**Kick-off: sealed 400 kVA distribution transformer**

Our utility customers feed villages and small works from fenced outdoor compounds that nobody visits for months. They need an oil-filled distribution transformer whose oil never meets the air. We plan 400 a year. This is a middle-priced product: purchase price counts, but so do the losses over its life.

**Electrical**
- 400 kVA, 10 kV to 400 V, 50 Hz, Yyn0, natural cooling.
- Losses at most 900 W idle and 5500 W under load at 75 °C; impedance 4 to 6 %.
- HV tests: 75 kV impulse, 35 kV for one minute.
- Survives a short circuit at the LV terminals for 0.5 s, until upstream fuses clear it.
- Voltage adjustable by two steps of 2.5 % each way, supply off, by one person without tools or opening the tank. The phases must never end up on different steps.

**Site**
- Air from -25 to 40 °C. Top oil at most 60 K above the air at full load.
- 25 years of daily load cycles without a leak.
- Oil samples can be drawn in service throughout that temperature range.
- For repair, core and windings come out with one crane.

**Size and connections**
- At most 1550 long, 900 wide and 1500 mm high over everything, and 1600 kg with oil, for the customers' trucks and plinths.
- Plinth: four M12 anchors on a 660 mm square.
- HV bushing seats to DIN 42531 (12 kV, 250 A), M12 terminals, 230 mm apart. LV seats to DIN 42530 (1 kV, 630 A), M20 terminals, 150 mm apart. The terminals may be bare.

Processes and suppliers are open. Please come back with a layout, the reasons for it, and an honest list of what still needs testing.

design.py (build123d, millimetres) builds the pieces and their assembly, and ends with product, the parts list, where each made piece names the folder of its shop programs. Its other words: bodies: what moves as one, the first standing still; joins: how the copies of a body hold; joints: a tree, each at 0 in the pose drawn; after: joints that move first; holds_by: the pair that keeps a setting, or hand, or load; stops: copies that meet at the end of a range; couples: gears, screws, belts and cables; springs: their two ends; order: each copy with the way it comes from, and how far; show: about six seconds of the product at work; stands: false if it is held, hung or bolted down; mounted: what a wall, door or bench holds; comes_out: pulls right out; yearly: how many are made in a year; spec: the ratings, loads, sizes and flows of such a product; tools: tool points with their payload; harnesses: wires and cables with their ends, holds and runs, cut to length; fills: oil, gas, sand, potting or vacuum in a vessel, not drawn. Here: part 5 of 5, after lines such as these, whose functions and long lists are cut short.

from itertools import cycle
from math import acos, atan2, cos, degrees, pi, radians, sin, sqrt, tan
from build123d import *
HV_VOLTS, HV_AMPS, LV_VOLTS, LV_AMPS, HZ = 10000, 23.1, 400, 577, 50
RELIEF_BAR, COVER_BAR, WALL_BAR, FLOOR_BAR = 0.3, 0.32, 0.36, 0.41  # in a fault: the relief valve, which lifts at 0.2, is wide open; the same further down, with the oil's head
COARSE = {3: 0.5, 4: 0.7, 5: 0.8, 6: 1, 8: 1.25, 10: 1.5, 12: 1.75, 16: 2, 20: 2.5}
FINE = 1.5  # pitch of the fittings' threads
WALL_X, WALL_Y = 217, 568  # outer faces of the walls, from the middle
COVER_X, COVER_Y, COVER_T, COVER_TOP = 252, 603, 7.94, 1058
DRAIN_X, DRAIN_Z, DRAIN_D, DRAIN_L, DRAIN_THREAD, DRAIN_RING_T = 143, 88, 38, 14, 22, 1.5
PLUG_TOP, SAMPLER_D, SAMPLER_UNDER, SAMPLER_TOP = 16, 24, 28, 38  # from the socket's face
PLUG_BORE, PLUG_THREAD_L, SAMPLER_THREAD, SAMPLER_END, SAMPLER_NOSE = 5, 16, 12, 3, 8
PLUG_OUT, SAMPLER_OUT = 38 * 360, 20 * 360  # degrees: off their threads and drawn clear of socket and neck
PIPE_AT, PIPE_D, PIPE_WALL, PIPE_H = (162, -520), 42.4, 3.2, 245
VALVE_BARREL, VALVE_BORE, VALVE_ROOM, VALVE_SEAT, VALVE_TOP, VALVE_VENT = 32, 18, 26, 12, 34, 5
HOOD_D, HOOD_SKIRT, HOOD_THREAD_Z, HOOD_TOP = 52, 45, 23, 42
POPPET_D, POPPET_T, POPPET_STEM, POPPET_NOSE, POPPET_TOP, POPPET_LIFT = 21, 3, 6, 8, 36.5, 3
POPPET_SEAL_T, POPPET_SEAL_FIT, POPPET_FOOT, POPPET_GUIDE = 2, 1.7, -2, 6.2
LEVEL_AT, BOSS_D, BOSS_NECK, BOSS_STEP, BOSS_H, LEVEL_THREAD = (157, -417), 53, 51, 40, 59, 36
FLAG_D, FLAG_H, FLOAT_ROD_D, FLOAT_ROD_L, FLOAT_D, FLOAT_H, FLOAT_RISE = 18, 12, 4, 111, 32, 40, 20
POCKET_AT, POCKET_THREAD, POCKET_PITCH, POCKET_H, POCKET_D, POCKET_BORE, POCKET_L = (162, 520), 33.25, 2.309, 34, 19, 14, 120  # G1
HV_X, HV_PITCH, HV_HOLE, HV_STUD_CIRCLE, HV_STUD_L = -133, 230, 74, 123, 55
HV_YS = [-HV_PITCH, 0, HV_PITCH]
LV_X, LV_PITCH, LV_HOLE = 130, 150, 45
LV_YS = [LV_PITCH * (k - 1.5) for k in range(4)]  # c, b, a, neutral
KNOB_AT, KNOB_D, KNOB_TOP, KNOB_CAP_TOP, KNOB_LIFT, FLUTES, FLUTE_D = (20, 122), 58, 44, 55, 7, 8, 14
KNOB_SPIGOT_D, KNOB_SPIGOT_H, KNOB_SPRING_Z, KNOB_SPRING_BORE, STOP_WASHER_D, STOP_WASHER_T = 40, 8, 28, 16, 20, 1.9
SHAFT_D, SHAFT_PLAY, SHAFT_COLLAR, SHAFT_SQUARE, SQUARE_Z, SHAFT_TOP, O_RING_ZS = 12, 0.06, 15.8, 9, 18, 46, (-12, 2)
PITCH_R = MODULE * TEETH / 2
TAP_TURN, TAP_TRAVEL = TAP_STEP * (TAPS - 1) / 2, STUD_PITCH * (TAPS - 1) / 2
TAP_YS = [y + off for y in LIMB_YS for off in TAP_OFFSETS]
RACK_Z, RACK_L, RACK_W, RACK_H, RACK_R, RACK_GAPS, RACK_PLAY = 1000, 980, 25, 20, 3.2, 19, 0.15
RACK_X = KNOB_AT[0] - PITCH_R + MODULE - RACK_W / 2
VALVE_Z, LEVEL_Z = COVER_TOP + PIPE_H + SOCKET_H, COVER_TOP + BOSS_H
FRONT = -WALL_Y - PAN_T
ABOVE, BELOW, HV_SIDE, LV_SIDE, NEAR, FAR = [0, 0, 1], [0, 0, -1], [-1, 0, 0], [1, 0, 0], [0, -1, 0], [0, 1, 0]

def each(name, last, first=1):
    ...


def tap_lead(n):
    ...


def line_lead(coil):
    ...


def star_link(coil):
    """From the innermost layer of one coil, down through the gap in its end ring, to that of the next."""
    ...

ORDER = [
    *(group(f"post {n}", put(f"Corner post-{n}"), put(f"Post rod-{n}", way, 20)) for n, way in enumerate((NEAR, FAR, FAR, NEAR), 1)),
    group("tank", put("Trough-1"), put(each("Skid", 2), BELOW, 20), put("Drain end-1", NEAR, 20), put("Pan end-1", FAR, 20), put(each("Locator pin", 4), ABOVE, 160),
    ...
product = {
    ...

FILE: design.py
    "joints": [
        {"name": "tap", "type": "hinge", "on": "tank", "moves": "tap shaft", "at": [*KNOB_AT, COVER_TOP], "axis": ABOVE, "range": [-TAP_TURN, TAP_TURN],
         "after": {"knob lift": KNOB_LIFT}, "holds_by": ["Index pin-1", "Gland-1"]},
        {"name": "knob lift", "type": "slide", "on": "tap shaft", "moves": "tap knob", "at": [*KNOB_AT, COVER_TOP + KNOB_SPRING_Z], "axis": ABOVE, "range": [0, KNOB_LIFT]},
        {"name": "rack", "type": "slide", "on": "tank", "moves": "tap rack", "at": [RACK_X, 0, RACK_Z], "axis": FAR, "range": [-TAP_TRAVEL, TAP_TRAVEL]},
        {"name": "filler", "type": "screw", "on": "tank", "moves": "filler", "at": [*PIPE_AT, VALVE_Z], "axis": ABOVE, "pitch": FINE, "range": [0, 3600], "comes_out": True},
        {"name": "relief", "type": "slide", "on": "filler", "moves": "poppet", "at": [*PIPE_AT, VALVE_Z + VALVE_TOP], "axis": ABOVE, "range": [0, POPPET_LIFT]},
        {"name": "level", "type": "slide", "on": "tank", "moves": "float", "at": [*LEVEL_AT, LEVEL_Z], "axis": ABOVE, "range": [0, FLOAT_RISE], "holds_by": "load"},
        {"name": "drain", "type": "screw", "on": "tank", "moves": "drain plug", "at": [DRAIN_X, FRONT - DRAIN_L, DRAIN_Z], "axis": NEAR, "pitch": FINE, "range": [0, PLUG_OUT], "comes_out": True},
        {"name": "sample", "type": "screw", "on": "drain plug", "moves": "sampling screw", "at": [DRAIN_X, FRONT - DRAIN_L - PLUG_TOP, DRAIN_Z], "axis": NEAR, "pitch": COARSE[SAMPLER_THREAD],
         "range": [0, SAMPLER_OUT], "comes_out": True},
        {"name": "pocket", "type": "screw", "on": "tank", "moves": "pocket cap", "at": [*POCKET_AT, COVER_TOP + POCKET_H], "axis": ABOVE, "pitch": POCKET_PITCH, "range": [0, 2520], "comes_out": True},
    ],
    "couples": [{"follows": "rack", "drive": "tap", "ratio": -radians(PITCH_R), "between": ["Rack-1", "Pinion-1"]}],

    "stops": [
        {"joint": "rack", "at": TAP_TRAVEL, "between": ["Stop pin-1", "Rack guide-2"]},
        {"joint": "rack", "at": -TAP_TRAVEL, "between": ["Stop pin-2", "Rack guide-2"]},
        {"joint": "knob lift", "at": 0, "between": ["Tap knob-1", "Gland-1"]},
        {"joint": "knob lift", "at": KNOB_LIFT, "between": ["Tap knob-1", "Stop washer-1"]},
        {"joint": "relief", "at": 0, "between": ["Poppet seal-1", "Valve body-1"]},
        {"joint": "relief", "at": POPPET_LIFT, "between": ["Poppet-1", "Valve hood-1"]},
        {"joint": "level", "at": FLOAT_RISE, "between": ["Level flag-1", "Gauge dome-1"]},
        {"joint": "level", "at": 0, "between": ["Level flag-1", "Gauge body-1"]},
    ],
    "springs": [
        {"copy": "Knob spring-1", "from": ["tap knob", [*KNOB_AT, COVER_TOP + KNOB_SPRING_Z]], "to": ["tap shaft", [*KNOB_AT, COVER_TOP + SHAFT_TOP]]},
        {"copy": "Valve spring-1", "from": ["poppet", [*PIPE_AT, VALVE_Z + VALVE_SEAT + POPPET_SEAL_FIT + POPPET_T]], "to": ["filler", [*PIPE_AT, VALVE_Z + VALVE_TOP]]},
    ],
    "harnesses": [*(tap_lead(n) for n in range(len(TAP_YS))), *(line_lead(k) for k in range(3)), *(star_link(k) for k in range(2))],
    "fills": [{"in": "Trough-1", "of": "mineral oil", "litres": 349}],  # filled in a vacuum chamber, up into bushings and gauge; the trough is the floor of that vessel
    "stands": False,  # bolted to its plinth
    "mounted": each("Skid", 2),
    "order": ORDER,
    "show": [
        {"move": {"level": FLOAT_RISE, "knob lift": KNOB_LIFT}, "seconds": 0.5},
        {"move": {"tap": TAP_TURN}, "seconds": 1},
        {"move": {"knob lift": 0}, "seconds": 0.3},
        {"move": {"knob lift": KNOB_LIFT}, "seconds": 0.3},
        {"move": {"tap": -TAP_TURN}, "seconds": 1.5},
        {"move": {"knob lift": 0}, "seconds": 0.3},
        {"move": {"relief": POPPET_LIFT}, "seconds": 0.3},
        {"move": {"relief": 0}, "seconds": 0.3},
        {"move": {"filler": 3600, "pocket": 2520, "sample": 720}, "seconds": 1.2},
        {"move": {"drain": PLUG_OUT, "level": 0}, "seconds": 1.2},
    ],
    "spec": {
        "size": [1392, 797, 1362],
        "grams": 1360000,
        "volts": HV_VOLTS, "amps": HV_AMPS, "hz": HZ, "ka": 12.8, "bil_kv": 75, "cooling": "ONAN", "ip": "IP00",
        "watts_lost": 5800,  # 4600 in the windings at 75 C, 400 in bars and by eddies, 800 in the core
        "kva": 400, "lv_volts": LV_VOLTS, "lv_amps": LV_AMPS,
        "mates": [
            ["Cover-1", "tank hole 24/250", [HV_X, HV_YS[1], COVER_TOP], ABOVE],  # one seat serves 12 to 36 kV
            ["HV porcelain-2", "bushing 24/250", [HV_X, HV_YS[1], COVER_TOP], ABOVE],  # a 12 kV bushing, with the same foot
            ["Cover-1", "tank hole 1/630", [LV_X, LV_YS[1], COVER_TOP], ABOVE],
            ["LV porcelain-2", "bushing 1/630", [LV_X, LV_YS[1], COVER_TOP], ABOVE],
            ["HV stem-2", "stud M12"],
            ["Start bar-2", "bar end 50"],
        ],
        "swap": {"pull": ABOVE, "grip": "Lifting lug-1", "release": "Cover bolt-1", "live": False, "tools": True},  # the active part lifts by all four lugs, with all 40 bolts out
        "loads": [{"in": "Trough-1", "bar": FLOOR_BAR}, {"in": "Long wall-1", "bar": WALL_BAR}, {"in": "Short wall-1", "bar": WALL_BAR}, {"in": "Cover-1", "bar": COVER_BAR},
                  *({"on": lug, "newtons": 3500, "way": ABOVE} for lug in each("Lifting lug", 4))],
        "flows": [
            {"of": "mineral oil", "bar": RELIEF_BAR, "in": [*PIPE_AT, COVER_TOP + PIPE_H / 2], "out": [PIPE_AT[0] + (VALVE_BARREL + HOOD_SKIRT) / 4, PIPE_AT[1], VALVE_Z + VALVE_SEAT + VALVE_VENT],
             "open": {"relief": POPPET_LIFT}, "shut": {"relief": 0}},
            {"of": "mineral oil", "bar": FLOOR_BAR, "in": [DRAIN_X, 10 - WALL_Y, DRAIN_Z], "out": [DRAIN_X, FRONT - DRAIN_L, DRAIN_Z - DRAIN_D], "open": {"drain": PLUG_OUT}, "shut": {"drain": 0}},
            {"of": "mineral oil", "bar": FLOOR_BAR, "in": [DRAIN_X, FRONT - 2, DRAIN_Z], "out": [DRAIN_X, FRONT - DRAIN_L - SAMPLER_TOP + 2, DRAIN_Z], "open": {"sample": 720}, "shut": {"sample": 0}},
        ],
        "work": [{"drive": "tap", "by": "hand", "out": "rack", "travel": 2 * TAP_TRAVEL, "newtons": 40}],
    },
}
